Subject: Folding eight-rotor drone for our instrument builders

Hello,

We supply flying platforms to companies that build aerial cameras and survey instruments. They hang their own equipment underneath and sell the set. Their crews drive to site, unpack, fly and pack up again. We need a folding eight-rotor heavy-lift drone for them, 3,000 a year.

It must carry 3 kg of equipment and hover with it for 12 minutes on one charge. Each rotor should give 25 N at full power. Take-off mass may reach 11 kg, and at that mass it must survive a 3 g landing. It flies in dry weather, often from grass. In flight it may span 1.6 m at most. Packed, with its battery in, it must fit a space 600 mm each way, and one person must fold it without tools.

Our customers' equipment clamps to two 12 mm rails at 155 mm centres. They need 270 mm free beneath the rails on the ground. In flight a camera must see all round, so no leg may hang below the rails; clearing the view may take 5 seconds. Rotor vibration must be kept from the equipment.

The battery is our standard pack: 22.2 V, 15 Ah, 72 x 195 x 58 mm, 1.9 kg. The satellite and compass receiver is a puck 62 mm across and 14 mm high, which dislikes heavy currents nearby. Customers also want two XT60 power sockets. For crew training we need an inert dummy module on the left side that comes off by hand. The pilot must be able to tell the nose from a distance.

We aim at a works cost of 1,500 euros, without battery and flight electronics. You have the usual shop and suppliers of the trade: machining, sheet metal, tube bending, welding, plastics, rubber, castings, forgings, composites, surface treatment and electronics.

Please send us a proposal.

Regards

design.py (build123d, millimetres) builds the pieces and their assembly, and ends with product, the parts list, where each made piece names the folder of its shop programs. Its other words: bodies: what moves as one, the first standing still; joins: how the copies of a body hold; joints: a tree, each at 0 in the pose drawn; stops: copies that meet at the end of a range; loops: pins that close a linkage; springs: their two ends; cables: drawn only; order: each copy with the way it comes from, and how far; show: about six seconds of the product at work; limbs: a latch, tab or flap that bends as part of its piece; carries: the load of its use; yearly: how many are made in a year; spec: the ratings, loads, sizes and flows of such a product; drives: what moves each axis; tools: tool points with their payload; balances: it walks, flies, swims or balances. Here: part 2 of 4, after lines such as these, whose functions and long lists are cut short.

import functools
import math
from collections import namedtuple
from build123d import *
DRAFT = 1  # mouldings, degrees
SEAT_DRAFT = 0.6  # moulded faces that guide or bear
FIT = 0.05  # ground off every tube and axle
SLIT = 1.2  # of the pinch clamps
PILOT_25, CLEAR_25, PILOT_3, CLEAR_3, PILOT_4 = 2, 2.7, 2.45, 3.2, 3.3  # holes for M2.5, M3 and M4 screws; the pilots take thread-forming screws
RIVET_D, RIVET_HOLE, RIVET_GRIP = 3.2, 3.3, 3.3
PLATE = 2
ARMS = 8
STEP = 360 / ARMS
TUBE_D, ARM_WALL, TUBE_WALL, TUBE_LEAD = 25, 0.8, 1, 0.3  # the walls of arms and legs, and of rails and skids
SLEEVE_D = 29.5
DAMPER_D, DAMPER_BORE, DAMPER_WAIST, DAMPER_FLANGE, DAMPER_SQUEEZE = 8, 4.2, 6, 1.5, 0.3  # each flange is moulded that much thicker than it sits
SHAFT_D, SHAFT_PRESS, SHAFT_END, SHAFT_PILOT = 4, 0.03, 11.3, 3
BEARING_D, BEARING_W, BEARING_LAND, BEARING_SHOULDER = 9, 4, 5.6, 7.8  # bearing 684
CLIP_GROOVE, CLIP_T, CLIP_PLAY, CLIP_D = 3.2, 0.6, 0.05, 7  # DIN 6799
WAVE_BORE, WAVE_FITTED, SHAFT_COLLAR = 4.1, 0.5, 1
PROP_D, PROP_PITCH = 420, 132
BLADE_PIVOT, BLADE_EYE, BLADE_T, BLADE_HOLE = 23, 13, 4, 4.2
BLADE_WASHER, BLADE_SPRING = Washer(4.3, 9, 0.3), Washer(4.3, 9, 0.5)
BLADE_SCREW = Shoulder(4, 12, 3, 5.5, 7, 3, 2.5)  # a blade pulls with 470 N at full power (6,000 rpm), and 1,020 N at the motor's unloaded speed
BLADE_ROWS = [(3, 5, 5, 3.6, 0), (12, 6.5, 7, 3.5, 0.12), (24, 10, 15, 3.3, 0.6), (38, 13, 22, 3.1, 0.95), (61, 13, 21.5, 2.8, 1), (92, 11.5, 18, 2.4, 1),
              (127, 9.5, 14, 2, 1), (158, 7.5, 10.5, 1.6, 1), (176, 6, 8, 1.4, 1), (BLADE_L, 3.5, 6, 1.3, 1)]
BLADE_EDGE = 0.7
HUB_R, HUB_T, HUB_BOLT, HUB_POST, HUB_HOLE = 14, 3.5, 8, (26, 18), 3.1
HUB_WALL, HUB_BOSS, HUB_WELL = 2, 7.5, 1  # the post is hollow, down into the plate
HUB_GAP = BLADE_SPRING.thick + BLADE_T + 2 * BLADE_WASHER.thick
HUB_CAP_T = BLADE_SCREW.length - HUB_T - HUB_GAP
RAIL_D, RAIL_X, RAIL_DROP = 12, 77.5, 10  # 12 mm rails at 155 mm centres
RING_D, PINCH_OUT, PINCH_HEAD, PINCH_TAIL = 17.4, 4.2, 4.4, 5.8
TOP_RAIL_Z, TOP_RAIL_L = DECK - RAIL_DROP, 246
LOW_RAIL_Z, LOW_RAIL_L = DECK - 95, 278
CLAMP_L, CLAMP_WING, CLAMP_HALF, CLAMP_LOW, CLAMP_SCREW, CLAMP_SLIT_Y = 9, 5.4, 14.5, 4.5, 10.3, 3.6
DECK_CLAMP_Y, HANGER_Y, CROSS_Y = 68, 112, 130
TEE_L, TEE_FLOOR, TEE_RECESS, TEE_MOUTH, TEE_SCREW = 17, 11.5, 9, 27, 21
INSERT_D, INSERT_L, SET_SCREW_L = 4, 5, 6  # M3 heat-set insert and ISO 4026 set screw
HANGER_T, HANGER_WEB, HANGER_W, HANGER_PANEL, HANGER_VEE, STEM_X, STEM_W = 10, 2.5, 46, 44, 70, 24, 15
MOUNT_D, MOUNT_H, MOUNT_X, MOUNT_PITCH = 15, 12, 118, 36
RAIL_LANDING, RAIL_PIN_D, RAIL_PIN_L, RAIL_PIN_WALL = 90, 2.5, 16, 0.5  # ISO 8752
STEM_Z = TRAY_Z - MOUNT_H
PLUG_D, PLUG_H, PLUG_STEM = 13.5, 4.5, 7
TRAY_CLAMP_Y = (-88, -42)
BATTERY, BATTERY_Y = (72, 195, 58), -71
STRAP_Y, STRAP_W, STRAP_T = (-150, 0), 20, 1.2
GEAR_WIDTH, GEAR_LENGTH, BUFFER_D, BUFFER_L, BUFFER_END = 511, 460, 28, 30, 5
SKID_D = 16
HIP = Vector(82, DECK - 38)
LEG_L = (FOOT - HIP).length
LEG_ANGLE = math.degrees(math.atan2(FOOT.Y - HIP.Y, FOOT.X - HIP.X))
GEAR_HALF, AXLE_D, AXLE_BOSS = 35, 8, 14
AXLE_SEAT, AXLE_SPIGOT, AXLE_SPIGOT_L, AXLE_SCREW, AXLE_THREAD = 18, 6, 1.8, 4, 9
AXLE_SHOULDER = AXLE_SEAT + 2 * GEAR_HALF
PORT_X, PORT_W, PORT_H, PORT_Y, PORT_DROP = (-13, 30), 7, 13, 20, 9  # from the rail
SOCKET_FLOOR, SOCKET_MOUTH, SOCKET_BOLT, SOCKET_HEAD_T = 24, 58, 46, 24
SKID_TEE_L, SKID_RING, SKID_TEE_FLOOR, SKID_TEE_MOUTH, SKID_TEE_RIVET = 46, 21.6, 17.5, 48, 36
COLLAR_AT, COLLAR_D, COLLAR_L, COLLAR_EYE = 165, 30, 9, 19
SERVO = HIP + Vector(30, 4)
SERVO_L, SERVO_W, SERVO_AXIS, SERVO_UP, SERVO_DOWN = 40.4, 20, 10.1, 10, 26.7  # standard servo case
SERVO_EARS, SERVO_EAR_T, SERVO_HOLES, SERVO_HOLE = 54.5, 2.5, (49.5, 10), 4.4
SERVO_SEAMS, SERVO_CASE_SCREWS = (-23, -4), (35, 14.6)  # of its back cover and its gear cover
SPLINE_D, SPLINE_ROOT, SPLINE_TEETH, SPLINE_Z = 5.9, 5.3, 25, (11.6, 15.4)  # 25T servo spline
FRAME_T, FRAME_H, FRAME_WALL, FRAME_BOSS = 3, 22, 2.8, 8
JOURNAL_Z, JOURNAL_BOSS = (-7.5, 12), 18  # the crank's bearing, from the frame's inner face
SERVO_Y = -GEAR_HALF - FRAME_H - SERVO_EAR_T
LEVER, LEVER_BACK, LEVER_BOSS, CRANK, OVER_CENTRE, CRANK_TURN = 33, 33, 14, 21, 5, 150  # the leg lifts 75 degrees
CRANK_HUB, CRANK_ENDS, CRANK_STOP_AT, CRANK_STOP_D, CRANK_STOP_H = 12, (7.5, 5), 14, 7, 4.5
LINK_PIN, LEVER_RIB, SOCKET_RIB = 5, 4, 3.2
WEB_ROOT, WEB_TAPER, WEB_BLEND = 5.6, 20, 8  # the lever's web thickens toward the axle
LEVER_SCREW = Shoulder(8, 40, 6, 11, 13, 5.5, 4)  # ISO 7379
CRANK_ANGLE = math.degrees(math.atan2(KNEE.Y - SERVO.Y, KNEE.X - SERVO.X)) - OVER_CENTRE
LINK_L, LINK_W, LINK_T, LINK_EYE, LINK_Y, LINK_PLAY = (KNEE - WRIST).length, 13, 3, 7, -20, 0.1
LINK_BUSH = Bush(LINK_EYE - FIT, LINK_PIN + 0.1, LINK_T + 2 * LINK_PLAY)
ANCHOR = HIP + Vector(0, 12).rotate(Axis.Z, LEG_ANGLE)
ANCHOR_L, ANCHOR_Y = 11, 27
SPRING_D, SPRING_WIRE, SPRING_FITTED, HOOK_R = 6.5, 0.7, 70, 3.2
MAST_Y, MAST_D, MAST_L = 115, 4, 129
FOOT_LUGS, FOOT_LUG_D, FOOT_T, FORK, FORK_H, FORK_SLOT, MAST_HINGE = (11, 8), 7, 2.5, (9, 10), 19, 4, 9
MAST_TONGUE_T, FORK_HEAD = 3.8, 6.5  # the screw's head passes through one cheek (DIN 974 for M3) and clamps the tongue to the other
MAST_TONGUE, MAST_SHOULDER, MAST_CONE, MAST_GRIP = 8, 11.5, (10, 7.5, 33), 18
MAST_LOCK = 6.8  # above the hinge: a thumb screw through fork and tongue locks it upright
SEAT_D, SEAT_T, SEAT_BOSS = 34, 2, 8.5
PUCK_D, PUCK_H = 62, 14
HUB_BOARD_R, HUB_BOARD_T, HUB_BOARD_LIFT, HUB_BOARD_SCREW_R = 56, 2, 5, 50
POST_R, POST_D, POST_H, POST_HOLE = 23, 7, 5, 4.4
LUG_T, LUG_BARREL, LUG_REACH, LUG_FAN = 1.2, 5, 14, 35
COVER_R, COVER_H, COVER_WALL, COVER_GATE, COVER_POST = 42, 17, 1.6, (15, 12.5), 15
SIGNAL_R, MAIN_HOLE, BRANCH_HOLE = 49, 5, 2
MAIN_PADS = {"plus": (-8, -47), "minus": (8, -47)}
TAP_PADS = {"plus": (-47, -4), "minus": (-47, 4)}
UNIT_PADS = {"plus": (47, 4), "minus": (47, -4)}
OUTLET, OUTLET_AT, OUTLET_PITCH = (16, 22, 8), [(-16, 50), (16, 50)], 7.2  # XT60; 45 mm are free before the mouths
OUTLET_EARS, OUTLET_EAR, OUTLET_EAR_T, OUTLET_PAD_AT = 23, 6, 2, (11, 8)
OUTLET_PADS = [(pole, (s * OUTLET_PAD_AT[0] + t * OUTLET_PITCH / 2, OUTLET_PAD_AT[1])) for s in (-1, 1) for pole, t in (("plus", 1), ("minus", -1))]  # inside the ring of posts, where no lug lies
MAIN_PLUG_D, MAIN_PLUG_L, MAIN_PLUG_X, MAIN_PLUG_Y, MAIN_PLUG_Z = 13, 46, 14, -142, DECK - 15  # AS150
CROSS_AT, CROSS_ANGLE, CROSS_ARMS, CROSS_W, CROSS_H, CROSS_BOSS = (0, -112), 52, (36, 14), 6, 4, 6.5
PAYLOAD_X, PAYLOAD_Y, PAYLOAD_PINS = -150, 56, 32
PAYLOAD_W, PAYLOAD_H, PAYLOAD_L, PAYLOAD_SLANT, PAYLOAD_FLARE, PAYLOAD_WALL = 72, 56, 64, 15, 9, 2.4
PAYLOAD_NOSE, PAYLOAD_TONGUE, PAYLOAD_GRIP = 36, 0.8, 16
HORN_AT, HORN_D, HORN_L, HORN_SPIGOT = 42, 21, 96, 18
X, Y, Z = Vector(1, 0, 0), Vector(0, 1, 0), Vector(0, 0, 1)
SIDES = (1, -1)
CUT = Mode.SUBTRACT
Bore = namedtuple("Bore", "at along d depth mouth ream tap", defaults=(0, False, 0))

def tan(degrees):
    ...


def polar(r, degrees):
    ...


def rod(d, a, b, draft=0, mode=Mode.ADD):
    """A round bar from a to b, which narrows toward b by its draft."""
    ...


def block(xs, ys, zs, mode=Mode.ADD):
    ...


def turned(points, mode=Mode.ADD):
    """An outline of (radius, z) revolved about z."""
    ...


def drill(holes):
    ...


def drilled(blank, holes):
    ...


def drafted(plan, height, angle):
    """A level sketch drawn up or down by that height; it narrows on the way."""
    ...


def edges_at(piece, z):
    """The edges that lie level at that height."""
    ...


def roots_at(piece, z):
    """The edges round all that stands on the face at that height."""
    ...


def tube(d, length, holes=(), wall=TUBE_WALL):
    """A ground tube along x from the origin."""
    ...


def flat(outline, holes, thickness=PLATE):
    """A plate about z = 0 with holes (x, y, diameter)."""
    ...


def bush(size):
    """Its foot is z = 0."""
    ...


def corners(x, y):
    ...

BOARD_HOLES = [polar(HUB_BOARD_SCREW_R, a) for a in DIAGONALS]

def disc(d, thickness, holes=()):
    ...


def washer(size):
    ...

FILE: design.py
def make_wave_washer():
    """Drawn flat, as high as it is fitted"""
    return disc(BEARING_LAND, WAVE_FITTED, [(0, 0, WAVE_BORE)])


def make_shaft_clip():
    with BuildPart() as clip:
        add(disc(CLIP_D, CLIP_T, [(0, 0, CLIP_GROOVE)]))
        block((0, CLIP_D), (-1.35, 1.35), (0, CLIP_T), CUT)
    return clip.part


# ---------------------------------------------------------------- propeller
def blade_section(x, ahead, behind, thick, share):
    """An aerofoil with its leading edge toward +y, set at the pitch angle of its radius."""
    slope = share * PROP_PITCH / (2 * math.pi * (x + BLADE_PIVOT))
    back = [(1, 0), (0.8, 0.42), (0.55, 0.84), (0.3, 1), (0.12, 0.8), (0.03, 0.42)]  # along the chord, share of the thickness
    top = 0.5 + 0.18 * share
    points = [(c, BLADE_EDGE / 2 * c + t * (thick * top - BLADE_EDGE * 0.15)) for c, t in back] + [(0, 0)]
    points += [(c, -BLADE_EDGE / 2 * c - t * (thick * (1 - top) - BLADE_EDGE * 0.15)) for c, t in reversed(back)]
    points = [(y := ahead - c * (ahead + behind), z + y * slope) for c, z in points]
    with BuildSketch(Plane.YZ.offset(x)) as section:
        with BuildLine():
            add(Edge.make_spline([Vector(p) for p in points], parameters=list(range(len(points)))))
            Line(points[-1], points[0])
        make_face()
    return section.sketch


@functools.cache
def make_blade_ccw():
    with BuildPart() as blade:
        loft([blade_section(*row) for row in BLADE_ROWS])
        Cylinder(BLADE_EYE / 2, BLADE_T)
        Cylinder(BLADE_HOLE / 2, BLADE_T, mode=CUT)
    return blade.part


def make_blade_cw():
    with BuildPart() as blade:
        add(mirror(make_blade_ccw(), Plane.XZ, mode=Mode.PRIVATE))
    return blade.part


def lozenge(ends):
    """The outline round circles (x, y, radius), each joined to the next by their common tangent."""
    with BuildSketch() as outline:
        for (x0, y0, r0), (x1, y1, r1) in zip(ends, ends[1:]):
            a, b = Vector(x0, y0), Vector(x1, y1)
            turn = math.degrees(math.acos((r0 - r1) / (b - a).length))
            left, right = ((b - a).normalized().rotate(Axis.Z, s * turn) for s in SIDES)
            Polygon(a + right * r0, b + right * r1, b + left * r1, a + left * r0, align=None)
        for x, y, r in ends:
            with Locations((x, y)):
                Circle(r)
    return outline.sketch


def make_blade_spring():
    """Drawn flat, as high as it is fitted"""
    return washer(BLADE_SPRING)


HUB_ENDS = [(-BLADE_PIVOT, 0, BLADE_EYE / 2), (0, 0, HUB_R), (BLADE_PIVOT, 0, BLADE_EYE / 2)]
HUB_PIVOTS, HUB_SCREWS = [(s * BLADE_PIVOT, 0) for s in SIDES], [(0, s * HUB_BOLT) for s in SIDES]


def pivot_holes(thickness):
    """Drilled from the solid, both in one setting, so that no weld line lies where the blades pull."""
    return [Bore((x, y, thickness), -Z, BLADE_SCREW.d, thickness + 1, BLADE_SCREW.d + 0.6, True) for x, y in HUB_PIVOTS]


def hub_moulding():
    blend = HUB_WALL / 2
    with BuildPart() as hub:
        extrude(lozenge(HUB_ENDS), amount=HUB_T, dir=Z, taper=DRAFT)
        with BuildSketch(Plane.XY.offset(HUB_T), mode=Mode.PRIVATE) as post:  # the post that the blades fold against, with a boss for each screw
            RectangleRounded(*HUB_POST, 3)
            with Locations(*HUB_SCREWS):
                Circle(HUB_BOSS / 2)
            fillet(post.vertices().filter_by_position(Axis.X, -HUB_BOSS, HUB_BOSS), blend + 0.5)
        add(drafted(post.sketch, HUB_GAP, DRAFT))
        fillet(roots_at(hub, HUB_T), blend)
        with BuildSketch(Plane.XY.offset(HUB_T + HUB_GAP), mode=Mode.PRIVATE) as well:
            RectangleRounded(*(size - 2 * HUB_WALL for size in HUB_POST), blend + 0.5)
            with Locations(*HUB_SCREWS):
                Circle(HUB_BOSS / 2 - 0.1, mode=CUT)
            fillet(well.vertices().filter_by_position(Axis.X, -HUB_BOSS, HUB_BOSS), blend + 0.5)
        add(drafted(well.sketch, -HUB_GAP - HUB_WELL, DRAFT), mode=CUT)
        fillet(edges_at(hub, HUB_T - HUB_WELL), blend)
        for x, y in HUB_SCREWS:
            rod(HUB_HOLE, (x, y, 0), (x, y, HUB_T + HUB_GAP), -SEAT_DRAFT, CUT)
        rod(SHAFT_D + 0.15, (0, 0, 0), (0, 0, HUB_T), mode=CUT)
    return hub.part


def make_hub_plate():
    return drilled(hub_moulding(), pivot_holes(HUB_T))


def cap_moulding():
    with BuildPart() as cap:
        extrude(lozenge(HUB_ENDS), amount=HUB_CAP_T, dir=Z, taper=6 * DRAFT)
        with BuildSketch():
            with Locations(*HUB_SCREWS):
                Circle(HUB_HOLE / 2)
            with Locations((9.5, 0), (-9.5, 0)):
                SlotOverall(10, 7)
        extrude(amount=HUB_CAP_T, mode=CUT)
    return cap.part


def make_hub_cap():
    return drilled(cap_moulding(), pivot_holes(HUB_CAP_T))


# ---------------------------------------------------------------- rails; a ring's axis is z
def ring(d, length):
    for s in SIDES:
        rod(d, (0, 0, 0), (0, 0, s * length / 2), DRAFT)


def pinch(bore, length, angle):
    """The slit lug of a clamp, toward that angle."""
    with BuildSketch() as lug:
        with Locations(Rot(0, 0, angle) * Pos(bore / 2 + PINCH_OUT - 1, (PINCH_HEAD - PINCH_TAIL) / 2)):
            RectangleRounded(10, PINCH_HEAD + PINCH_TAIL, 1.5)
    extrude(lug.sketch, amount=min(length, CLAMP_L) / 2, both=True, taper=SEAT_DRAFT)
    slit(Rot(0, 0, angle), bore / 2 + 2 * PINCH_OUT + 1, length)


def slit(place, reach, length):
    with BuildSketch() as gap:
        with Locations(place * Pos(reach / 2 + 1, 0)):
            Rectangle(reach - 2, SLIT)
    extrude(gap.sketch, amount=length / 2 + 1, both=True, taper=-SEAT_DRAFT, mode=CUT)


def pinch_holes(bore, angle):
    """The screw comes from the lug's left side."""
    at, along = Vector(bore / 2 + PINCH_OUT, PINCH_HEAD).rotate(Axis.Z, angle), -Y.rotate(Axis.Z, angle)
    return [Bore(at, along, CLEAR_25, PINCH_HEAD - SLIT / 2), Bore(at, along, PILOT_25, PINCH_HEAD + PINCH_TAIL + 1)]


def ring_bore(d, length):
    return Bore((0, 0, length / 2), -Z, d, length + 1, d + 0.8, True)


CLAMP_HOLES = [ring_bore(RAIL_D, CLAMP_L), Bore((CLAMP_SCREW, RAIL_DROP, 0), -Y, CLEAR_25, RAIL_DROP - CLAMP_SLIT_Y - SLIT / 2),
               *[Bore((s * CLAMP_SCREW, RAIL_DROP, 0), -Y, PILOT_25, RAIL_DROP + 5.5) for s in SIDES], Bore((0, RAIL_DROP, 0), -Y, RAIL_PIN_D, RAIL_DROP + RING_D / 2 + 1)]


def clamp_moulding():
    with BuildPart() as clamp:
        with BuildSketch():
            with Locations((0, (RAIL_DROP + 2 - CLAMP_LOW) / 2)):
                RectangleRounded(2 * CLAMP_HALF, RAIL_DROP + 2 + CLAMP_LOW, 1.5)
        extrude(amount=CLAMP_WING / 2, both=True, taper=SEAT_DRAFT)
        with BuildSketch():  # the foot
            with Locations((0, RAIL_DROP)):
                Rectangle(2 * CLAMP_HALF, 4.4)
        extrude(amount=CLAMP_L / 2, both=True, taper=SEAT_DRAFT)
        ring(RING_D, CLAMP_L)
        block((-20, 20), (RAIL_DROP, 20), (-10, 10), CUT)
        slit(Pos(0, CLAMP_SLIT_Y), CLAMP_HALF + 1, CLAMP_L)
    return clamp.part


def make_rail_clamp():
    return drilled(clamp_moulding(), CLAMP_HOLES)


TEE_HOLES = [ring_bore(RAIL_D, TEE_L), Bore((TEE_MOUTH, 0, 0), -X, RAIL_D, TEE_MOUTH - TEE_FLOOR, RAIL_D + 0.8, True), *pinch_holes(RAIL_D, 90),
             Bore((TEE_SCREW, RAIL_D / 2 + SET_SCREW_L, 0), -Y, INSERT_D, SET_SCREW_L + 2), Bore((-RING_D / 2, 0, 0), X, RAIL_PIN_D, RING_D)]


def tee_moulding():
    with BuildPart() as tee:
        ring(RING_D, TEE_L)
        rod(RING_D - 1, X * 2, X * TEE_MOUTH)
        rod(TEE_RECESS, X * (TEE_FLOOR + 1), X * (RAIL_D / 2 + 1.5), DRAFT, CUT)
        rod(2 * INSERT_D, (TEE_SCREW, 0, 0), (TEE_SCREW, RAIL_D / 2 + SET_SCREW_L, 0))  # for the screw that bears on the tube
        pinch(RAIL_D, TEE_L, 90)
    return tee.part


def make_rail_tee():
    return drilled(tee_moulding(), TEE_HOLES)


STEM_Y = STEM_Z - TOP_RAIL_Z
STEM_SCREWS = [STEM_X + s * 4 for s in SIDES]
HANGER_HOLES = [ring_bore(RAIL_D, TEE_L), Bore((-TEE_MOUTH, 0, 0), X, RAIL_D, TEE_MOUTH - TEE_FLOOR, RAIL_D + 0.8, True), *pinch_holes(RAIL_D, 0),
                *[Bore((x, STEM_Y, 0), Y, PILOT_25, 7.5) for x in STEM_SCREWS]]


def hanger_moulding():
    left, right, top, rim = STEM_X - HANGER_W / 2 - 4, STEM_X + HANGER_W / 2, -3, 2.6
    with BuildPart() as hanger:
        with BuildSketch() as outline:
            Polygon((left, top), (left, -HANGER_PANEL), (STEM_X - STEM_W / 2, -HANGER_VEE), (STEM_X - STEM_W / 2, STEM_Y - 3), (STEM_X + STEM_W / 2, STEM_Y - 3),
                    (STEM_X + STEM_W / 2, -HANGER_VEE), (right, -HANGER_PANEL), (right, top - 6), (18, top - 6), (12, top), align=None)
            fillet(outline.vertices(), 2)
        extrude(amount=HANGER_T / 2, both=True, taper=DRAFT)
        with BuildSketch(mode=Mode.PRIVATE) as panels:  # between the rim, the rib and the foot
            Polygon((left + rim, top - rim), (left + rim, -HANGER_PANEL + rim / 2), (right - rim, -HANGER_PANEL + rim / 2), (right - rim, top - 6 - rim), (17, top - 6 - rim), (11, top - rim), align=None)
            Polygon((left + rim + 2, -HANGER_PANEL - rim / 2), (STEM_X - STEM_W / 2 + rim, -HANGER_VEE + 1), (STEM_X - STEM_W / 2 + rim, STEM_Y + 11), (STEM_X + STEM_W / 2 - rim, STEM_Y + 11),
                    (STEM_X + STEM_W / 2 - rim, -HANGER_VEE + 1), (right - rim - 1.5, -HANGER_PANEL - rim / 2), align=None)
            fillet(panels.vertices(), 1)
        block((0, right), (STEM_Y - 5, STEM_Y), (-10, 10), CUT)
        with BuildSketch() as window:  # between the struts of the V
            Polygon((left + 10, -HANGER_PANEL - 3), (STEM_X - 0.3, -HANGER_VEE + 2), (right - 9, -HANGER_PANEL - 3), align=None)
            fillet(window.vertices(), 2)
            with Locations((STEM_X, -26)):
                SlotOverall(13, 5, rotation=90)
            with Locations((RAIL_D / 2 + PINCH_OUT + 0.4, top - rim - 2.6)):  # under the pinch screw's tip
                Circle(1.9)
        openings = window.sketch
        for s in SIDES:
            with BuildSketch(Plane.XY.offset(s * HANGER_WEB / 2)):
                add(panels.sketch)
            extrude(amount=s * HANGER_T / 2, taper=-DRAFT, mode=CUT)
            block((0, right), (STEM_Y - 1, STEM_Y + 9), (s * CLAMP_WING / 2, s * HANGER_T), CUT)  # the foot is thinner
        extrude(openings, amount=HANGER_T, both=True, taper=-DRAFT, mode=CUT)
        ring(RING_D, TEE_L)
        rod(RING_D - 1, -X * 2, -X * TEE_MOUTH)
        rod(TEE_RECESS, -X * (TEE_FLOOR + 1), -X * (RAIL_D / 2 + 1.5), DRAFT, CUT)
        pinch(RAIL_D, TEE_L, 0)
    return hanger.part


def make_hanger():
    return drilled(hanger_moulding(), HANGER_HOLES)


def make_top_rail():
    return tube(RAIL_D, TOP_RAIL_L)


LOW_RAIL_HOLES = [Bore(X * (LOW_RAIL_L / 2 + t * y) + out * (RAIL_D - FIT) / 2, -out, RAIL_PIN_D, RAIL_D + 1) for y, out in ((HANGER_Y, Z), (CROSS_Y, Y)) for t in SIDES]


def make_low_rail():
    return tube(RAIL_D, LOW_RAIL_L, LOW_RAIL_HOLES)


CROSS_TUBE_L = 2 * (RAIL_X - TEE_FLOOR)
PAYLOAD_TUBE_L = -PAYLOAD_X + PAYLOAD_GRIP - RAIL_X - TEE_FLOOR


def make_cross_tube():
    return tube(RAIL_D, CROSS_TUBE_L)


def make_rail_plug():
    stem = (RAIL_D - FIT) / 2 - TUBE_WALL + 0.1
    with BuildPart() as plug:
        turned([(2.8, -PLUG_STEM), (stem - 0.6, -PLUG_STEM), (stem, 1 - PLUG_STEM), (stem, 0), (PLUG_D / 2, 0), (PLUG_D / 2, PLUG_H), (0, PLUG_H), (0, 1.5), (2.5, 1.5)])
        fillet(plug.edges().group_by(Axis.Z)[-1].filter_by(GeomType.CIRCLE), 3)
    return plug.part


MOUNTS = [(MOUNT_X - RAIL_X, s * MOUNT_PITCH / 2) for s in SIDES]


def make_mount_top():
    """From the rail: it lies on the rubber mounts, with a window for the hanger's stem."""
    with BuildSketch() as outline:
        Polygon((-CLAMP_HALF, -7), (8, -7), (MOUNTS[0][0] - 8, -MOUNTS[0][1] - 8), (MOUNTS[0][0] + 9, -MOUNTS[0][1] - 8), (MOUNTS[0][0] + 9, MOUNTS[0][1] + 8),
                (MOUNTS[0][0] - 8, MOUNTS[0][1] + 8), (8, 7), (-CLAMP_HALF, 7), align=None)
        Polygon((-4, -7), (12, -16), (MOUNTS[0][0] - 8, -MOUNTS[0][1] - 8), (MOUNTS[0][0] - 8, MOUNTS[0][1] + 8), (12, 16), (-4, 7), align=None)
        fillet(outline.vertices(), 3)
        with Locations((STEM_X + 0.5, 0)):
            RectangleRounded(STEM_W + 3, HANGER_T + 4, 2, mode=CUT)
    return flat(outline.sketch, [(s * CLAMP_SCREW, 0, CLEAR_25) for s in SIDES] + [(*p, CLEAR_3) for p in MOUNTS])


def make_mount_bottom():
    with BuildSketch() as outline:
        Polygon((STEM_X - 9, -7), (MOUNTS[0][0] - 8, -MOUNTS[0][1] - 8), (MOUNTS[0][0] + 9, -MOUNTS[0][1] - 8), (MOUNTS[0][0] + 9, MOUNTS[0][1] + 8),
                (MOUNTS[0][0] - 8, MOUNTS[0][1] + 8), (STEM_X - 9, 7), align=None)
        fillet(outline.vertices(), 4)
    return flat(outline.sketch, [(x, 0, CLEAR_25) for x in STEM_SCREWS] + [(*p, CLEAR_3) for p in MOUNTS])


def make_battery_tray():
    half, wing = BATTERY[0] / 2, sum(TRAY_CLAMP_Y) / 2
    with BuildSketch() as outline:
        with Locations((0, BATTERY_Y)):
            Rectangle(BATTERY[0] + 20, BATTERY[1] - 6)
        with Locations((0, wing)):
            Rectangle(2 * (RAIL_X + CLAMP_HALF), TRAY_CLAMP_Y[1] - TRAY_CLAMP_Y[0] + 14)
        fillet(outline.vertices(), 5)
        with Locations(*[(s * (half + 2.5), y) for s in SIDES for y in STRAP_Y]):
            RectangleRounded(5, STRAP_W + 4, 1.8, mode=CUT)
        with Locations((0, wing - 52), (0, wing + 38)):
            RectangleRounded(44, 26, 6, mode=CUT)
    return flat(outline.sketch, [(s * (RAIL_X + t * CLAMP_SCREW), y, CLEAR_25) for s in SIDES for t in SIDES for y in TRAY_CLAMP_Y])


# ---------------------------------------------------------------- landing gear
GEAR_BASE_HOLES = [*[Bore((x, RAIL_DROP, s * PORT_Y), -Y, 3, 7.5, tap=3) for x in PORT_X for s in SIDES],
                   *[Bore((x, RAIL_DROP - PORT_DROP, s * GEAR_HALF), -Z * s, 3, 7.5, tap=3) for x in PORT_X for s in SIDES]]


def gear_base_section():
    """About the rail."""
    with BuildSketch() as section:
        Circle(RAIL_D / 2 + 2)
        with Locations(*[(x, RAIL_DROP - PORT_H / 2) for x in PORT_X]):
            Rectangle(PORT_W, PORT_H)
        with Locations((sum(PORT_X) / 2, 0)):
            Rectangle(PORT_X[1] - PORT_X[0], 3)
        fillet(section.vertices(), 0.6)
        Circle(RAIL_D / 2 + 0.1, mode=CUT)
    return section.sketch


def make_gear_base():
    with BuildPart() as base:
        extrude(gear_base_section(), amount=GEAR_HALF, both=True)
        drill(GEAR_BASE_HOLES)
        drill([hole._replace(d=2.5, depth=hole.depth + 1.5) for hole in GEAR_BASE_HOLES])
    return base.part


def from_rail(point):
    return (point.X - RAIL_X, point.Y - TOP_RAIL_Z)


GEAR_PLATE_HOLES = [(x, RAIL_DROP - PORT_DROP, CLEAR_3) for x in PORT_X]
SERVO_MIDDLE = SERVO + Vector(SERVO_L / 2 - SERVO_AXIS, 0)
SERVO_BOLTS = [SERVO_MIDDLE + Vector(p) for p in corners(SERVO_HOLES[0] / 2, SERVO_HOLES[1] / 2)]


def make_gear_cheek():
    hip = from_rail(HIP)
    with BuildSketch() as outline:
        Polygon((PORT_X[0] - 6, RAIL_DROP - 0.5), (PORT_X[0] - 6, -6), (hip[0] - 10, hip[1] - 9), (hip[0] + 14, hip[1] - 9), (PORT_X[1] + 6, -6), (PORT_X[1] + 6, RAIL_DROP - 0.5), align=None)
        fillet(outline.vertices(), 4)
        Circle(RAIL_D / 2 + 0.25, mode=CUT)
    return flat(outline.sketch, GEAR_PLATE_HOLES + [(*hip, AXLE_SPIGOT + 0.1), (*from_rail(ANCHOR), CLEAR_3)])


FRAME_HOLES = [Bore((*from_rail(SERVO), JOURNAL_Z[0]), Z, CRANK_HUB, JOURNAL_Z[1] - JOURNAL_Z[0] + 1, CRANK_HUB + 0.6, True),
               Bore((*from_rail(HIP), 0), Z, AXLE_D, AXLE_SEAT + 1, AXLE_D + 0.6, True), *[Bore((x, y, 0), Z, d, FRAME_T + 1) for x, y, d in GEAR_PLATE_HOLES]]
FLANK = math.asin((CRANK_ENDS[0] - CRANK_ENDS[1]) / CRANK)
CRANK_STOP = SERVO + Vector(CRANK_STOP_AT, (CRANK_STOP_AT * math.sin(FLANK) - CRANK_ENDS[0] - CRANK_STOP_D / 2) / math.cos(FLANK)).rotate(Axis.Z, CRANK_ANGLE)


def journal_core():
    """Drafted from the outer side; the reamer opens it."""
    with BuildPart() as core:
        rod(CRANK_HUB - 0.4, (*from_rail(SERVO), JOURNAL_Z[1]), (*from_rail(SERVO), JOURNAL_Z[0]), SEAT_DRAFT)
    return core.part


def frame_moulding():
    """The right one, about the rail: z = 0 lies on the gear base, and z points aft. Corners are rounded with half the wall, the roots of ribs with a quarter."""
    hip, axis, servo, stop = (from_rail(p) for p in (HIP, SERVO, SERVO_MIDDLE, CRANK_STOP))
    half = SERVO_W / 2 + 0.6 + FRAME_WALL / 2
    left, end, low, top = PORT_X[0] - 7.5, servo[0] + SERVO_HOLES[0] / 2 + FRAME_BOSS / 2 + 1, servo[1] - half - FRAME_WALL / 2, RAIL_DROP - 0.5
    posts = [(servo[0] + s * SERVO_HOLES[0] / 2, servo[1]) for s in SIDES]
    lean, corner = (FRAME_H - FRAME_T) * tan(SEAT_DRAFT), FRAME_WALL / 2 + 0.4
    with BuildPart(mode=Mode.PRIVATE) as ribs:  # on a piece of the floor; their ends run into the walls
        block((left, end), (low - 1, top + 1), (1, FRAME_T))
        with BuildSketch(Plane.XY.offset(FRAME_T), mode=Mode.PRIVATE) as plan:  # the axle's boss, joined to the rim and ribbed to the middle rib and the servo's post
            with Locations(hip):
                Circle(AXLE_BOSS / 2)
                Rectangle(AXLE_D, hip[1] - low - 1, align=(Align.CENTER, Align.MAX))
                Rectangle(FRAME_WALL, servo[1] + half - hip[1], align=(Align.CENTER, Align.MIN))
                Rectangle(posts[1][0] - hip[0] - 2, FRAME_WALL, align=(Align.MIN, Align.CENTER))
        add(drafted(plan.sketch, AXLE_SEAT - FRAME_T, SEAT_DRAFT))
        with BuildSketch(Plane.XY.offset(FRAME_T), mode=Mode.PRIVATE) as plan:  # the crank's bearing and the ribs that cross in it; the upright one passes the fixing screw's head
            with Locations(axis):
                Circle(JOURNAL_BOSS / 2)
            with Locations(servo):
                Rectangle(SERVO_HOLES[0] - 4, FRAME_WALL)
            with Locations((axis[0] + 1, (low + top) / 2)):
                Rectangle(FRAME_WALL, top - low - 3)
        add(drafted(plan.sketch, JOURNAL_Z[1] - FRAME_T, SEAT_DRAFT))
        fillet(roots_at(ribs, FRAME_T), FRAME_WALL / 4)
    with BuildPart() as frame:
        with BuildSketch() as outline:
            Polygon((left, top), (left, -6), (hip[0] - 10, low), (end, low), (end, -9), (end - 20, top), align=None)
            fillet(outline.vertices(), 4)
        extrude(amount=FRAME_H, taper=SEAT_DRAFT)
        with BuildPart(mode=CUT) as fields:  # inside the rim, between a rib and the posts for the servo's ears
            with BuildSketch(Plane.XY.offset(FRAME_H)):
                offset(outline.sketch, lean - FRAME_WALL)
                with Locations((0, servo[1] + half)):
                    Rectangle(4 * end, FRAME_WALL - 2 * lean, mode=CUT)
                with Locations(*posts):
                    Rectangle(FRAME_BOSS - 0.8, 2 * half, mode=CUT)
                for amount in (-corner, corner):
                    offset(amount=amount)
            extrude(amount=FRAME_H - FRAME_T, dir=-Z, taper=SEAT_DRAFT)
            fillet(edges_at(fields, FRAME_T), FRAME_WALL / 2)
            add(ribs.part, mode=CUT)
        rod(JOURNAL_BOSS, (*axis, 0), (*axis, JOURNAL_Z[0]), DRAFT)
        fillet(roots_at(frame, 0), FRAME_WALL / 2)
        rod(AXLE_D - 0.4, (*hip, AXLE_SEAT), (*hip, 0), SEAT_DRAFT, CUT)
        with BuildSketch():  # the crank's stop, and its buttress, which stands clear of the leg socket's boss
            SlotCenterPoint(stop, tuple(Vector(stop) + (Vector(axis) - Vector(stop)) * 0.12)[:2], CRANK_STOP_D + 1)
        extrude(amount=JOURNAL_Z[0], taper=DRAFT)
        rod(CRANK_STOP_D, (*stop, JOURNAL_Z[0]), (*stop, JOURNAL_Z[0] - CRANK_STOP_H), SEAT_DRAFT)
        rod(3, (*stop, JOURNAL_Z[0] - CRANK_STOP_H), (*stop, 0), SEAT_DRAFT, CUT)
        add(journal_core(), mode=CUT)
        rod(RAIL_D + 0.5, (0, 0, 0), Z * FRAME_H, -SEAT_DRAFT, CUT)
        for p in SERVO_BOLTS:
            rod(PILOT_4 + 0.15, (*from_rail(p), FRAME_H), (*from_rail(p), FRAME_T), SEAT_DRAFT, CUT)
        with BuildSketch(Plane.XY.offset(FRAME_H)):  # cores out between and beside them
            with Locations(*posts), GridLocations(0, SERVO_HOLES[1], 1, 3):
                RectangleRounded(3.6, 2.6, 0.6)
        extrude(amount=FRAME_T - 1 - FRAME_H, taper=SEAT_DRAFT, mode=CUT)
    return frame.part


@functools.cache
def make_right_servo_frame():
    return drilled(frame_moulding(), FRAME_HOLES)


def make_left_servo_frame():
    with BuildPart() as frame:
        add(mirror(make_right_servo_frame(), Plane.XY, mode=Mode.PRIVATE))
    return frame.part

def make_leg_axle():
    """z = 0 is its end in the servo frame; the shoulder bears on the cheek."""
    r, spigot, end = (AXLE_D - FIT) / 2, (AXLE_SPIGOT - FIT) / 2, AXLE_SHOULDER + AXLE_SPIGOT_L
    with BuildPart() as axle:
        turned([(0, 0), (r - 0.3, 0), (r, 0.3), (r, AXLE_SHOULDER), (spigot, AXLE_SHOULDER), (spigot, end - 0.3), (spigot - 0.3, end), (0, end)])
        for z, way in ((0, Z), (end, -Z)):
            drill([Bore((0, 0, z), way, AXLE_SCREW, AXLE_THREAD), Bore((0, 0, z), way, PILOT_4, AXLE_THREAD + 2)])
    return axle.part


LEVER_END = polar(LEVER, -LEVER_BACK)
LEVER_HALF = (LEVER_SCREW.length - LINK_T) / 2 - LINK_PLAY
SOCKET_HALF = GEAR_HALF - 0.25
SOCKET_HOLES = [Bore((SOCKET_MOUTH, 0, 0), -X, TUBE_D, SOCKET_MOUTH - SOCKET_FLOOR, TUBE_D + 1, True), ring_bore(AXLE_D, 2 * SOCKET_HALF),
                *[Bore((SOCKET_BOLT, s * SLEEVE_D / 2, 0), -Y * s, CLEAR_3, 4) for s in SIDES],
                Bore((*LEVER_END, LEVER_HALF), -Z, LEVER_SCREW.d, 2 * LEVER_HALF + 1, LEVER_SCREW.d + 0.6, True)]


def lever_web():
    """Along x, from the axle's boss to the lever's. A landing pulls on its edge, which therefore sweeps up into the axle's boss."""
    edge, root = LEVER_HALF - 0.8, AXLE_BOSS / 2 - 1
    with BuildPart() as web:
        with BuildSketch():
            Polygon((0, 0), (LEVER, 0), (LEVER, SOCKET_RIB / 2), (WEB_TAPER, SOCKET_RIB / 2), (0, WEB_ROOT / 2), align=None)
            mirror(about=Plane.XZ)
        extrude(amount=edge + WEB_BLEND - 1, both=True, taper=SEAT_DRAFT)
        with BuildSketch(Plane.XZ):
            with Locations(*[(root + LEVER, s * (edge + LEVER)) for s in SIDES]):
                RectangleRounded(2 * LEVER, 2 * LEVER, WEB_BLEND)
        extrude(amount=WEB_ROOT, both=True, mode=CUT)
    return web.part


def socket_moulding():
    """x runs down the leg from the axle."""
    with BuildPart() as socket:
        rod(SLEEVE_D, X * (SOCKET_FLOOR - 2), X * SOCKET_MOUTH)
        rod(SLEEVE_D, X * (SOCKET_FLOOR - 2), X * (SOCKET_FLOOR - 10), 52)
        with BuildSketch():
            Polygon((0, 5), (0, 0), LEVER_END, (SOCKET_FLOOR - 1, 12), align=None)
        extrude(amount=1.5, both=True)
        add(lever_web(), rotation=(0, 0, -LEVER_BACK))
        # ribs from the axle's boss and from the lever's to the sleeve
        for start, end, half, wide in (((0, 0), (SOCKET_FLOOR - 3, 8), SOCKET_HEAD_T / 2, SOCKET_RIB), ((LEVER_END[0], -4), LEVER_END, SLEEVE_D / 2 - 1.5, LEVER_RIB)):
            with BuildSketch():
                SlotCenterPoint(tuple((Vector(start) + Vector(end)) / 2)[:2], end, wide)
            extrude(amount=half, both=True, taper=DRAFT)
        for s in SIDES:
            rod(AXLE_BOSS + 0.4, (0, 0, 0), (0, 0, s * SOCKET_HALF), SEAT_DRAFT)
            rod(LEVER_BOSS, (*LEVER_END, 0), (*LEVER_END, s * LEVER_HALF), SEAT_DRAFT)
    return socket.part


def make_leg_socket():
    return drilled(socket_moulding(), SOCKET_HOLES)


LEG_TUBE_L = LEG_L - SOCKET_FLOOR - SKID_TEE_FLOOR
LEG_TUBE_HOLES = [*[Bore((SOCKET_BOLT - SOCKET_FLOOR, s * (TUBE_D - FIT) / 2, 0), -Y * s, CLEAR_3, 3) for s in SIDES],
                  Bore((LEG_L - SOCKET_FLOOR - SKID_TEE_RIVET, (TUBE_D - FIT) / 2, 0), -Y, RIVET_HOLE, 3)]


def make_leg_tube():
    return tube(TUBE_D, LEG_TUBE_L, LEG_TUBE_HOLES, ARM_WALL)


SKID_TEE_HOLES = [ring_bore(SKID_D, SKID_TEE_L), Bore((SKID_TEE_MOUTH, 0, 0), -X, TUBE_D, SKID_TEE_MOUTH - SKID_TEE_FLOOR, TUBE_D + 1, True), *pinch_holes(SKID_D, 90),
                  Bore((SKID_TEE_RIVET, SLEEVE_D / 2, 0), -Y, RIVET_HOLE, 4)]


def skid_tee_moulding():
    floor, blend = SKID_D / 2 + 1.8, (SKID_RING - SKID_D) / 4  # the corners are rounded with half the ring's wall
    with BuildPart() as tee:
        ring(SKID_RING, SKID_TEE_L)
        rod(SLEEVE_D, X * SKID_TEE_FLOOR, X * SKID_TEE_MOUTH)
        rod(SLEEVE_D, X * SKID_TEE_FLOOR, X * 4, 26)
        fillet(tee.edges().filter_by(GeomType.BSPLINE), blend)
        rod(18, X * (SKID_TEE_FLOOR + 1), X * floor, 3 * DRAFT, CUT)
        fillet(tee.faces().filter_by(Plane.YZ).sort_by_distance(X * floor)[0].edges(), blend)
        pinch(SKID_D, SKID_TEE_L, 90)
    return tee.part


def make_skid_tee():
    return drilled(skid_tee_moulding(), SKID_TEE_HOLES)


SKID_L = GEAR_LENGTH - 2 * BUFFER_END


def make_skid_tube():
    return tube(SKID_D, SKID_L)


def make_skid_buffer():
    """z = 0 is the tube's end."""
    r, grip, mouth = BUFFER_D / 2, SKID_D / 2 - 0.2, BUFFER_END - BUFFER_L
    with BuildPart() as buffer:
        turned([(0, 0), (grip, 0), (grip, mouth + 1), (grip + 0.8, mouth), (r - 2, mouth), (r - 1.5, mouth + 6), (r, mouth + 8), (r, 0), (r - 1, 3), (r - 4, BUFFER_END), (0, BUFFER_END)])
    return buffer.part


COLLAR_HOLES = [ring_bore(TUBE_D, COLLAR_L), *pinch_holes(TUBE_D, -90), Bore((1, COLLAR_EYE, 0), -X, 3, 3)]


def collar_moulding():
    with BuildPart() as collar:
        ring(COLLAR_D, COLLAR_L)
        with BuildSketch(Plane.YZ):  # the spring's eye
            SlotCenterPoint((COLLAR_EYE - 4, 0), (COLLAR_EYE, 0), 7)
        extrude(amount=1, both=True)
        pinch(TUBE_D, COLLAR_L, -90)
    return collar.part


def make_spring_collar():
    return drilled(collar_moulding(), COLLAR_HOLES)


LINK_HOLES = [Bore((x, 0, LINK_T / 2), -Z, d, LINK_T + 1, ream=True) for x, d in ((0, LEVER_SCREW.d), (LINK_L, LINK_EYE))]


def link_outline():
    with BuildSketch() as outline:
        SlotCenterPoint((LINK_L / 2, 0), (LINK_L, 0), LINK_W)
    return outline.sketch


def make_gear_link():
    return drilled(flat(link_outline(), [], LINK_T), LINK_HOLES)


def make_link_bush():
    return bush(LINK_BUSH)


def make_servo_case():
    """The ears' underside is z = 0, the output's axis z."""
    middle = SERVO_AXIS - SERVO_L / 2
    with BuildPart() as case:
        with BuildSketch(Plane.XY.offset(-SERVO_DOWN)):
            with Locations((middle, 0)):
                RectangleRounded(SERVO_L, SERVO_W, 1.5)
        extrude(amount=SERVO_DOWN + SERVO_UP)
        with BuildSketch():
            with Locations((middle, 0)):
                RectangleRounded(SERVO_EARS, SERVO_W, 1.6)
                with GridLocations(*SERVO_HOLES, 2, 2):
                    Circle(SERVO_HOLE / 2, mode=CUT)
        extrude(amount=SERVO_EAR_T)
        for z in SERVO_SEAMS:
            with BuildSketch(Plane.XY.offset(z)):
                with Locations((middle, 0)):
                    RectangleRounded(SERVO_L + 1, SERVO_W + 1, 2)
                    RectangleRounded(SERVO_L - 0.6, SERVO_W - 0.6, 1.2, mode=CUT)
            extrude(amount=0.3, mode=CUT)
        with BuildSketch(Plane.XY.offset(-SERVO_DOWN)):  # the sunk cross heads of the back cover's screws
            with Locations((middle, 0)), GridLocations(*SERVO_CASE_SCREWS, 2, 2):
                Circle(2)
                Circle(1.7, mode=CUT)
                for angle in (0, 90):
                    Rectangle(2, 0.5, rotation=angle)
        extrude(amount=1, mode=CUT)
        rod(13, Z * SERVO_UP, Z * SPLINE_Z[0])
        rod(SPLINE_D + 0.1, Z * (SPLINE_Z[0] - 6), Z * SPLINE_Z[0], mode=CUT)
    return case.part


def spline_section():
    with BuildSketch() as section:
        Polygon(*[polar((SPLINE_ROOT if k % 2 else SPLINE_D) / 2, k * 180 / SPLINE_TEETH) for k in range(2 * SPLINE_TEETH)], align=None)
    return section.sketch


def make_servo_output():
    with BuildPart() as output:
        rod(SPLINE_D, Z * (SPLINE_Z[0] - 5.9), Z * SPLINE_Z[1])
        with BuildSketch(Plane.XY.offset(SPLINE_Z[0])):
            Circle(SPLINE_D)
            add(spline_section(), mode=CUT)
        extrude(amount=SPLINE_Z[1] - SPLINE_Z[0], mode=CUT)
        rod(3, Z * SPLINE_Z[1], Z * (SPLINE_Z[1] - 6.5), mode=CUT)
    return output.part


CRANK_END, CRANK_FACE, CRANK_WELL = SPLINE_Z[0] + 0.4, SPLINE_Z[1] + 1.5, 7
CRANK_WEB = FRAME_H + SERVO_EAR_T - JOURNAL_Z[0] + 0.4
CRANK_BOSS = LINK_Y - LINK_BUSH.length / 2 - SERVO_Y
CRANK_HOLES = [Bore((CRANK, 0, CRANK_BOSS), -Z, LINK_PIN, CRANK_BOSS - CRANK_WEB + 1.5, tap=LINK_PIN)]


def crank_moulding(stock=0):
    """In the servo's coordinates; stock lies on the journal."""
    r = (CRANK_HUB - FIT) / 2 + stock
    with BuildPart() as crank:
        turned([(0, CRANK_END), (r - 0.5, CRANK_END), (r, CRANK_END + 0.5), (r, CRANK_WEB), (0, CRANK_WEB)])
        extrude(Pos(0, 0, CRANK_WEB) * lozenge([(0, 0, CRANK_ENDS[0]), (CRANK, 0, CRANK_ENDS[1])]), amount=CRANK_BOSS - CRANK_WEB - 0.5, dir=Z, taper=SEAT_DRAFT)
        rod(8, (CRANK, 0, CRANK_WEB), (CRANK, 0, CRANK_BOSS))
        with BuildSketch(Plane.XY.offset(CRANK_END)):
            add(spline_section())
        extrude(amount=SPLINE_Z[1] - CRANK_END, mode=CUT)
        rod(CLEAR_3, Z * CRANK_END, Z * CRANK_FACE, mode=CUT)
        rod(CRANK_WELL, Z * CRANK_BOSS, Z * CRANK_FACE, SEAT_DRAFT, CUT)
    return crank.part


def make_servo_crank():
    return drilled(crank_moulding(), CRANK_HOLES)


def make_spring_post():
    groove = GEAR_HALF - ANCHOR_Y
    with BuildPart() as post:
        turned([(0, 0), (3, 0), (3, groove - 1.6), (2, groove - 1.2), (2, groove + 1.2), (3.2, groove + 1.6), (3.2, ANCHOR_L), (0, ANCHOR_L)])
        rod(3, (0, 0, 0), Z * 5.5, mode=CUT)
    return post.part


def gear_point(p, y, s=1):
    return Vector(s * p.X, y, p.Y)


EYE = HIP + Vector(COLLAR_AT - 1, COLLAR_EYE).rotate(Axis.Z, LEG_ANGLE)
SPRING_L = (gear_point(EYE, 0) - gear_point(ANCHOR, ANCHOR_Y)).length


def make_leg_spring():
    """From the collar's eye up z: hook, coils, and the wire that loops round the post."""
    loop = 2.1 + SPRING_WIRE / 2
    with BuildPart() as spring:
        with Locations(Location((0, 0, HOOK_R), (0, 90, 0))):
            Torus(HOOK_R, SPRING_WIRE / 2)
        turned([(0, 2 * HOOK_R), (SPRING_D / 2, 2 * HOOK_R), (SPRING_D / 2, SPRING_FITTED - 2 * HOOK_R), (SPRING_WIRE / 2, SPRING_FITTED - 2 * HOOK_R), (SPRING_WIRE / 2, SPRING_FITTED),
                (1.3, SPRING_FITTED), (1.3, SPRING_FITTED + 5), (SPRING_WIRE / 2 - 0.05, SPRING_FITTED + 5), (SPRING_WIRE / 2 - 0.05, SPRING_L - loop), (0, SPRING_L - loop)])
        turned([(0, 2 * HOOK_R + SPRING_WIRE), (SPRING_D / 2 - SPRING_WIRE, 2 * HOOK_R + SPRING_WIRE), (SPRING_D / 2 - SPRING_WIRE, SPRING_FITTED - 2 * HOOK_R - SPRING_WIRE),
                (0, SPRING_FITTED - 2 * HOOK_R - SPRING_WIRE)], CUT)
        with Locations(Location((0, 0, SPRING_L), (90, 0, 0))):
            Torus(loop, SPRING_WIRE / 2)
    return spring.part


# ---------------------------------------------------------------- mast
FORK_HOLES = [*[Bore((FORK[0] / 2, 0, MAST_HINGE), -X, d, depth) for d, depth in ((CLEAR_3, FORK[0] + 1), (FORK_HEAD, FORK[0] / 2 - 1))],
              Bore((FORK[0] / 2, 0, MAST_HINGE + MAST_LOCK), -X, CLEAR_3, FORK[0] / 2 - 1), Bore((-FORK[0] / 2, 0, MAST_HINGE + MAST_LOCK), X, 3, FORK[0] / 2 - 1, tap=3)]


def foot_plan():
    x, y = FOOT_LUGS[0] + FOOT_LUG_D / 2, FOOT_LUGS[1] + FOOT_LUG_D / 2
    with BuildSketch() as plan:
        RectangleRounded(2 * x, 2 * y, FOOT_LUG_D / 2)
        with Locations((x + 1, 0), (-x - 1, 0)):  # scallops between the four lugs
            SlotOverall(16, 2 * y - 2 * FOOT_LUG_D - 1, mode=CUT)
        with Locations((0, y + 3.5), (0, -y - 3.5)):
            Circle(7.5, mode=CUT)
    return plan.sketch


def make_mast_foot():
    with BuildPart() as foot:
        extrude(foot_plan(), amount=FOOT_T, dir=Z)
        with BuildSketch():
            RectangleRounded(*FORK, 1)
        extrude(amount=FORK_H)
        block((-FORK_SLOT / 2, FORK_SLOT / 2), (-FORK[1], FORK[1]), (MAST_HINGE - MAST_TONGUE / 2, FORK_H), CUT)
        for x, y in corners(*FOOT_LUGS):
            rod(CLEAR_25, (x, y, 0), (x, y, FOOT_T), mode=CUT)
        drill(FORK_HOLES)
    return foot.part


MAST_SOCKET_HOLES = [Bore((0, 0, MAST_CONE[2]), -Z, MAST_D, MAST_GRIP, MAST_D + 0.6)]


def mast_socket_moulding():
    """About its hinge, which runs along x. The heel behind stops it upright."""
    half = MAST_TONGUE / 2
    with BuildPart() as socket:
        turned([(0, MAST_SHOULDER), (MAST_CONE[0] / 2 - 0.5, MAST_SHOULDER), (MAST_CONE[0] / 2, MAST_SHOULDER + 3), (MAST_CONE[0] / 2 - 0.3, MAST_CONE[2] - 9), (MAST_CONE[1] / 2, MAST_CONE[2] - 5),
                (MAST_CONE[1] / 2 - 0.4, MAST_CONE[2]), (0, MAST_CONE[2])])
        with BuildSketch(Plane.YZ.offset(-FORK_SLOT / 2)):
            Polygon((-half, -half), (0, -half), (0, 0), (half, 0), (half, MAST_SHOULDER + 1), (-half, MAST_SHOULDER + 1), align=None)
            Circle(half)
            Circle(HUB_HOLE / 2, mode=CUT)
            with Locations((0, MAST_LOCK)):
                Circle(CLEAR_3 / 2, mode=CUT)
        extrude(amount=MAST_TONGUE_T)
    return socket.part


def make_mast_socket():
    return drilled(mast_socket_moulding(), MAST_SOCKET_HOLES)


def make_mast_rod():
    with BuildPart() as mast:
        rod(MAST_D - 2 * FIT, (0, 0, 0), Z * MAST_L)
    return mast.part


def make_puck_seat():
    """The rod ends at z = 0."""
    with BuildPart() as seat:
        rod(SEAT_D, (0, 0, 0), Z * SEAT_T)
        rod(SEAT_BOSS, (0, 0, 0), -Z * 10, DRAFT)
        for angle in (0, 90):
            with BuildSketch(Plane.XZ.rotated((0, 0, angle))):
                Polygon((-SEAT_D / 2 + 3, 0), (-3, -2.9), (3, -2.9), (SEAT_D / 2 - 3, 0), align=None)
            extrude(amount=0.6, both=True)
        rod(MAST_D, (0, 0, 0), -Z * 10, -SEAT_DRAFT, CUT)
    return seat.part


def make_puck():
    with BuildPart() as puck:
        rod(PUCK_D, (0, 0, 0), Z * PUCK_H)
        fillet(puck.edges().group_by(Axis.Z)[-1], 6)
        chamfer(puck.edges().group_by(Axis.Z)[0], 2)
        with BuildSketch(Plane.XY.offset(3)):  # the pointer, toward the nose
            with Locations((0, PUCK_D / 2)):
                RegularPolygon(5, 3, rotation=90)
        extrude(amount=4)
    return puck.part


# ---------------------------------------------------------------- electrics
POSTS = [polar(POST_R, 90 - STEP * k) for k in range(ARMS)]  # plus and minus in turn; arm k lies between posts k and k + 1


def make_power_board():
    leads = [(*p, MAIN_HOLE) for p in MAIN_PADS.values()] + [(*p, BRANCH_HOLE) for _, p in (*TAP_PADS.items(), *UNIT_PADS.items(), *OUTLET_PADS)]
    return disc(2 * HUB_BOARD_R, HUB_BOARD_T, leads + [(*p, POST_HOLE) for p in POSTS] + [(*p, CLEAR_3) for p in BOARD_HOLES + [(0, 0)]])


def make_terminal_post():
    with BuildPart() as post:
        turned([(1.5, -1.4), (POST_HOLE / 2 - 0.1, -1.4), (POST_HOLE / 2 - 0.1, 0), (POST_D / 2, 0), (POST_D / 2, POST_H), (1.5, POST_H)])
    return post.part


def make_cable_lug():
    """The palm lies on z = 0, the wire leaves along x through the insulated barrel."""
    with BuildPart() as lug:
        extrude(lozenge([(0, 0, 3.4), (7, 0, 2)]), amount=LUG_T, dir=Z)
        rod(LUG_BARREL, (7, 0, LUG_BARREL / 2), (LUG_REACH, 0, LUG_BARREL / 2))
        rod(3.8, (8, 0, LUG_BARREL / 2), (LUG_REACH, 0, LUG_BARREL / 2), mode=CUT)
        rod(CLEAR_3, (0, 0, 0), Z * LUG_T, mode=CUT)
    return lug.part


def cover_room():
    with BuildPart() as room:
        rod(2 * (COVER_R - COVER_WALL), (0, 0, 0), Z * (COVER_H - COVER_WALL), 2 * DRAFT)
        fillet(room.edges().group_by(Axis.Z)[-1], 1.4)
    return room.part


def cover_gates():
    with BuildPart() as gates:
        with BuildSketch():
            with PolarLocations(COVER_R - 1, ARMS, STEP / 2):
                Rectangle(8, COVER_GATE[0])
        extrude(amount=COVER_GATE[1], taper=3 * DRAFT)
    return gates.part


def make_terminal_cover():
    with BuildPart() as cover:
        rod(2 * COVER_R, (0, 0, 0), Z * COVER_H, 2 * DRAFT)
        fillet(cover.edges().group_by(Axis.Z)[-1], 3)
        add(cover_room(), mode=CUT)
        rod(8, Z * (COVER_H - 1), Z * COVER_POST, DRAFT)
        rod(CLEAR_3, (0, 0, 0), Z * COVER_H, mode=CUT)
        add(cover_gates(), mode=CUT)
    return cover.part


def cased(size, corner=3, edge=1):
    """A bought unit in its case, standing on z = 0."""
    with BuildPart() as unit:
        with BuildSketch():
            RectangleRounded(*size[:2], corner)
        extrude(amount=size[2])
        fillet(unit.edges().group_by(Axis.Z)[-1], edge)
    return unit.part


def make_battery():
    with BuildPart() as pack:
        Box(*BATTERY, align=(Align.CENTER, Align.CENTER, Align.MIN))
        fillet(pack.edges(), 3)
    return pack.part


def make_strap():
    """Round the pack and through the tray, whose underside is z = 0."""
    high = BATTERY[2] + PLATE
    with BuildPart() as strap:
        with BuildSketch(Plane.XZ):
            with Locations((0, high / 2)):
                RectangleRounded(BATTERY[0] + 2 * STRAP_T, high + 2 * STRAP_T, STRAP_T + 0.6)
                RectangleRounded(BATTERY[0], high, 0.6, mode=CUT)
        extrude(amount=STRAP_W / 2, both=True)
    return strap.part


def make_main_plug():
    """Plug and socket, pushed together along z."""
    r, half = MAIN_PLUG_D / 2, MAIN_PLUG_L / 2
    with BuildPart() as plug:
        turned([(0, 0), (r - 2, 0), (r, 8), (r, half - 0.3), (r - 0.5, half), (r, half + 0.3), (r, MAIN_PLUG_L - 8), (r - 2, MAIN_PLUG_L), (0, MAIN_PLUG_L)])
    return plug.part


def make_outlet():
    with BuildPart() as outlet:
        add(cased(OUTLET, 1, 0.8))
        with BuildSketch():
            SlotCenterToCenter(OUTLET_EARS, OUTLET_EAR)
            with GridLocations(OUTLET_EARS, 0, 2, 1):
                Circle(CLEAR_25 / 2, mode=CUT)
        extrude(amount=OUTLET_EAR_T)
        for s in SIDES:
            rod(3.5, (s * OUTLET_PITCH / 2, -OUTLET[1] / 2, OUTLET[2] / 2), (s * OUTLET_PITCH / 2, 8 - OUTLET[1] / 2, OUTLET[2] / 2), mode=CUT)
    return outlet.part


def make_aerial_cross():
    """It holds the receiver's two aerials in its grooves."""
    with BuildPart() as cross:
        for s in SIDES:
            way = Y.rotate(Axis.Z, s * CROSS_ANGLE)
            with BuildSketch():
                SlotCenterPoint(tuple(way * (CROSS_ARMS[0] - CROSS_ARMS[1]) / 2)[:2], tuple(way * (CROSS_ARMS[0] - CROSS_W / 2))[:2], CROSS_W)
            extrude(amount=CROSS_H, taper=3 * DRAFT)
        rod(7, (0, 0, 0), Z * CROSS_BOSS, 3 * DRAFT)
        for s in SIDES:
            way = Y.rotate(Axis.Z, s * CROSS_ANGLE)
            with BuildSketch(Plane.XY.offset(CROSS_H)):
                SlotCenterPoint(tuple(way * (CROSS_ARMS[0] + 7) / 2)[:2], tuple(way * CROSS_ARMS[0])[:2], 1.6)
            extrude(amount=-2, mode=CUT)
        rod(PILOT_25, (0, 0, 0), Z * CROSS_BOSS, mode=CUT)
    return cross.part


# ---------------------------------------------------------------- payload; x outward, y aft
def payload_outline(x, inset):
    """Across the case at x: it flares toward the nose."""
    front, back = -PAYLOAD_W / 2 - x * tan(PAYLOAD_FLARE) + inset, PAYLOAD_W / 2 + x * tan(DRAFT) - inset
    with BuildSketch(Plane.YZ.offset(x)) as outline:
        with Locations(((front + back) / 2, 0)):
            RectangleRounded(back - front, PAYLOAD_H + 2 * x * tan(DRAFT) - 2 * inset, 10 - inset)
    return outline.sketch


PAYLOAD_RIM = Plane((PAYLOAD_L, 0, 0), x_dir=Y.rotate(Axis.Z, PAYLOAD_SLANT), z_dir=X.rotate(Axis.Z, PAYLOAD_SLANT))
HORN_WAY = -Y.rotate(Axis.Z, -PAYLOAD_FLARE)
HORN_FOOT = Vector(HORN_AT, -PAYLOAD_W / 2 - HORN_AT * tan(PAYLOAD_FLARE), 0)
CASE_HOLES = [*[Bore((0, s * PAYLOAD_PINS / 2, 0), X, RAIL_D, PAYLOAD_GRIP, RAIL_D + 0.8, True) for s in SIDES], Bore(HORN_FOOT, -HORN_WAY, HORN_SPIGOT, 3.5)]


def payload_body(inset=0):
    with BuildPart() as body:
        loft([payload_outline(x, inset) for x in (inset, PAYLOAD_L + 25)], ruled=True)
        split(bisect_by=PAYLOAD_RIM, keep=Keep.BOTTOM)
    return body.part


def case_room():
    """With the step in its rim that takes the nose's tongue."""
    with BuildPart() as room:
        add(payload_body(PAYLOAD_WALL / 2))
        split(bisect_by=PAYLOAD_RIM.offset(-PAYLOAD_TONGUE - 0.3))
        add(payload_body(PAYLOAD_WALL))
    return room.part


def case_moulding():
    with BuildPart() as case:
        add(payload_body())
        add(case_room(), mode=CUT)
        for s in SIDES:
            rod(RING_D, (1, s * PAYLOAD_PINS / 2, 0), (PAYLOAD_GRIP + 0.5, s * PAYLOAD_PINS / 2, 0), DRAFT)
            rod(RING_D - 2 * (PAYLOAD_GRIP - 0.5) * tan(DRAFT), (PAYLOAD_GRIP + 0.5, s * PAYLOAD_PINS / 2, 0), (PAYLOAD_GRIP + 5.5, s * PAYLOAD_PINS / 2, 0), 52)
        fillet(case.faces().filter_by(Plane.YZ).sort_by_distance(X * PAYLOAD_WALL)[0].edges(), PAYLOAD_WALL / 2)  # round the floor and the bosses on it
    return case.part


def make_payload_case():
    return drilled(case_moulding(), CASE_HOLES)


def make_payload_nose():
    """Its rim lies on z = 0, on the case's rim."""
    rim = PAYLOAD_RIM.to_local_coords(payload_body().faces().sort_by_distance(PAYLOAD_RIM.origin)[0]).bounding_box()
    rows = ((0, 0, 10), (0.15, 0.5, 10.5), (0.4, 3, 12), (0.75, 10, 13), (1, 19, 8))  # share of its length, inset, corner radius
    with BuildPart() as nose:
        for wall, mode in ((0, Mode.ADD), (PAYLOAD_WALL + 0.6, CUT)):
            for share, inset, corner in rows:
                with BuildSketch(Plane.XY.offset(share * (PAYLOAD_NOSE - wall))):
                    with Locations((rim.center().X - inset * 0.3, 0)):
                        RectangleRounded(rim.size.X - 2 * (inset * 1.2 + wall), rim.size.Y - 2 * (inset + wall), corner - wall)
            loft(mode=mode)
        with BuildSketch():
            with Locations((rim.center().X, 0)):
                for inset, mode in ((PAYLOAD_WALL / 2 + 0.5, Mode.ADD), (PAYLOAD_WALL + 0.3, CUT)):
                    RectangleRounded(rim.size.X - 2 * inset, rim.size.Y - 2 * inset, 11 - inset, mode=mode)
        extrude(amount=-PAYLOAD_TONGUE)
    return nose.part


def make_payload_horn():
    r, spigot = HORN_D / 2, (HORN_SPIGOT - 0.1) / 2
    tip = r - HORN_L * tan(DRAFT)
    with BuildPart() as horn:
        turned([(spigot - 1.3, -2.9), (spigot - 0.3, -2.9), (spigot, -2.6), (spigot, 0), (r, 0), (tip, HORN_L - 1.5), (tip - 1.5, HORN_L), (0, HORN_L), (0, HORN_L - 2),
                (spigot - 1.3 - HORN_L * tan(DRAFT), HORN_L - 2)])
    return horn.part


PAYLOAD_TUBE_HOLES = [Bore((TEE_SCREW - TEE_FLOOR, 0, -(RAIL_D - FIT) / 2), Z, CLEAR_3, 4.5)]


def make_payload_tube():
    return tube(RAIL_D, PAYLOAD_TUBE_L, PAYLOAD_TUBE_HOLES)


# ---------------------------------------------------------------- fasteners
def screw(d, length, head, high, dome=False):
    """A socket screw; its head bears on z = 0."""
    with BuildPart() as piece:
        crown = [(head / 2, 0.15 * high), (0.4 * head, 0.6 * high), (0.26 * head, high)] if dome else [(head / 2, high - 0.1 * d), (head / 2 - 0.1 * d, high)]
        turned([(0, -length), (0.38 * d, -length), (d / 2, 0.12 * d - length), (d / 2, 0), (head / 2, 0), *crown, (0, high)])
        with BuildSketch(Plane.XY.offset(high)):
            RegularPolygon((0.32 if dome else 0.4) * d, 6, major_radius=False)
        extrude(amount=-0.6 * high, mode=CUT)
    return piece.part


CAP_HEADS, BUTTON_HEADS, LOW_HEADS = {3: (5.5, 3), 4: (7, 4)}, {2.5: (4.7, 1.4), 3: (5.7, 1.65), 4: (7.6, 2.2), 5: (9.5, 2.75)}, {2.5: (4.5, 1.8), 3: (5.5, 2), 4: (7, 2.8)}  # ISO 4762, ISO 7380, DIN 7984


def nut(d, flats, high, collar):
    """With a nylon insert in its collar."""
    with BuildPart() as piece:
        with BuildSketch():
            RegularPolygon(flats / 2, 6, major_radius=False)
        extrude(amount=high)
        rod(flats - 0.3, Z * high, Z * (high + collar), 14)
        rod(d, (0, 0, 0), Z * (high + collar), mode=CUT)
    return piece.part


def shoulder_screw(size):
    """Its head bears on z = 0."""
    r, thread, end = (size.d - 0.02) / 2, size.thread / 2, -size.length - size.threaded
    with BuildPart() as piece:
        turned([(0, end), (thread - 0.3, end), (thread, end + 0.3), (thread, -size.length), (r, -size.length), (r, 0), (size.head / 2, 0), (size.head / 2, size.high - 0.3), (size.head / 2 - 0.3, size.high), (0, size.high)])
        with BuildSketch(Plane.XY.offset(size.high)):
            RegularPolygon(size.key / 2, 6, major_radius=False)
        extrude(amount=-0.6 * size.high, mode=CUT)
    return piece.part


def make_motor_screw():
    """A button head with a flange that covers the damper."""
    with BuildPart() as piece:
        add(screw(3, 12, *BUTTON_HEADS[3], True))
        rod(DAMPER_D, (0, 0, 0), Z * 0.6)
    return piece.part
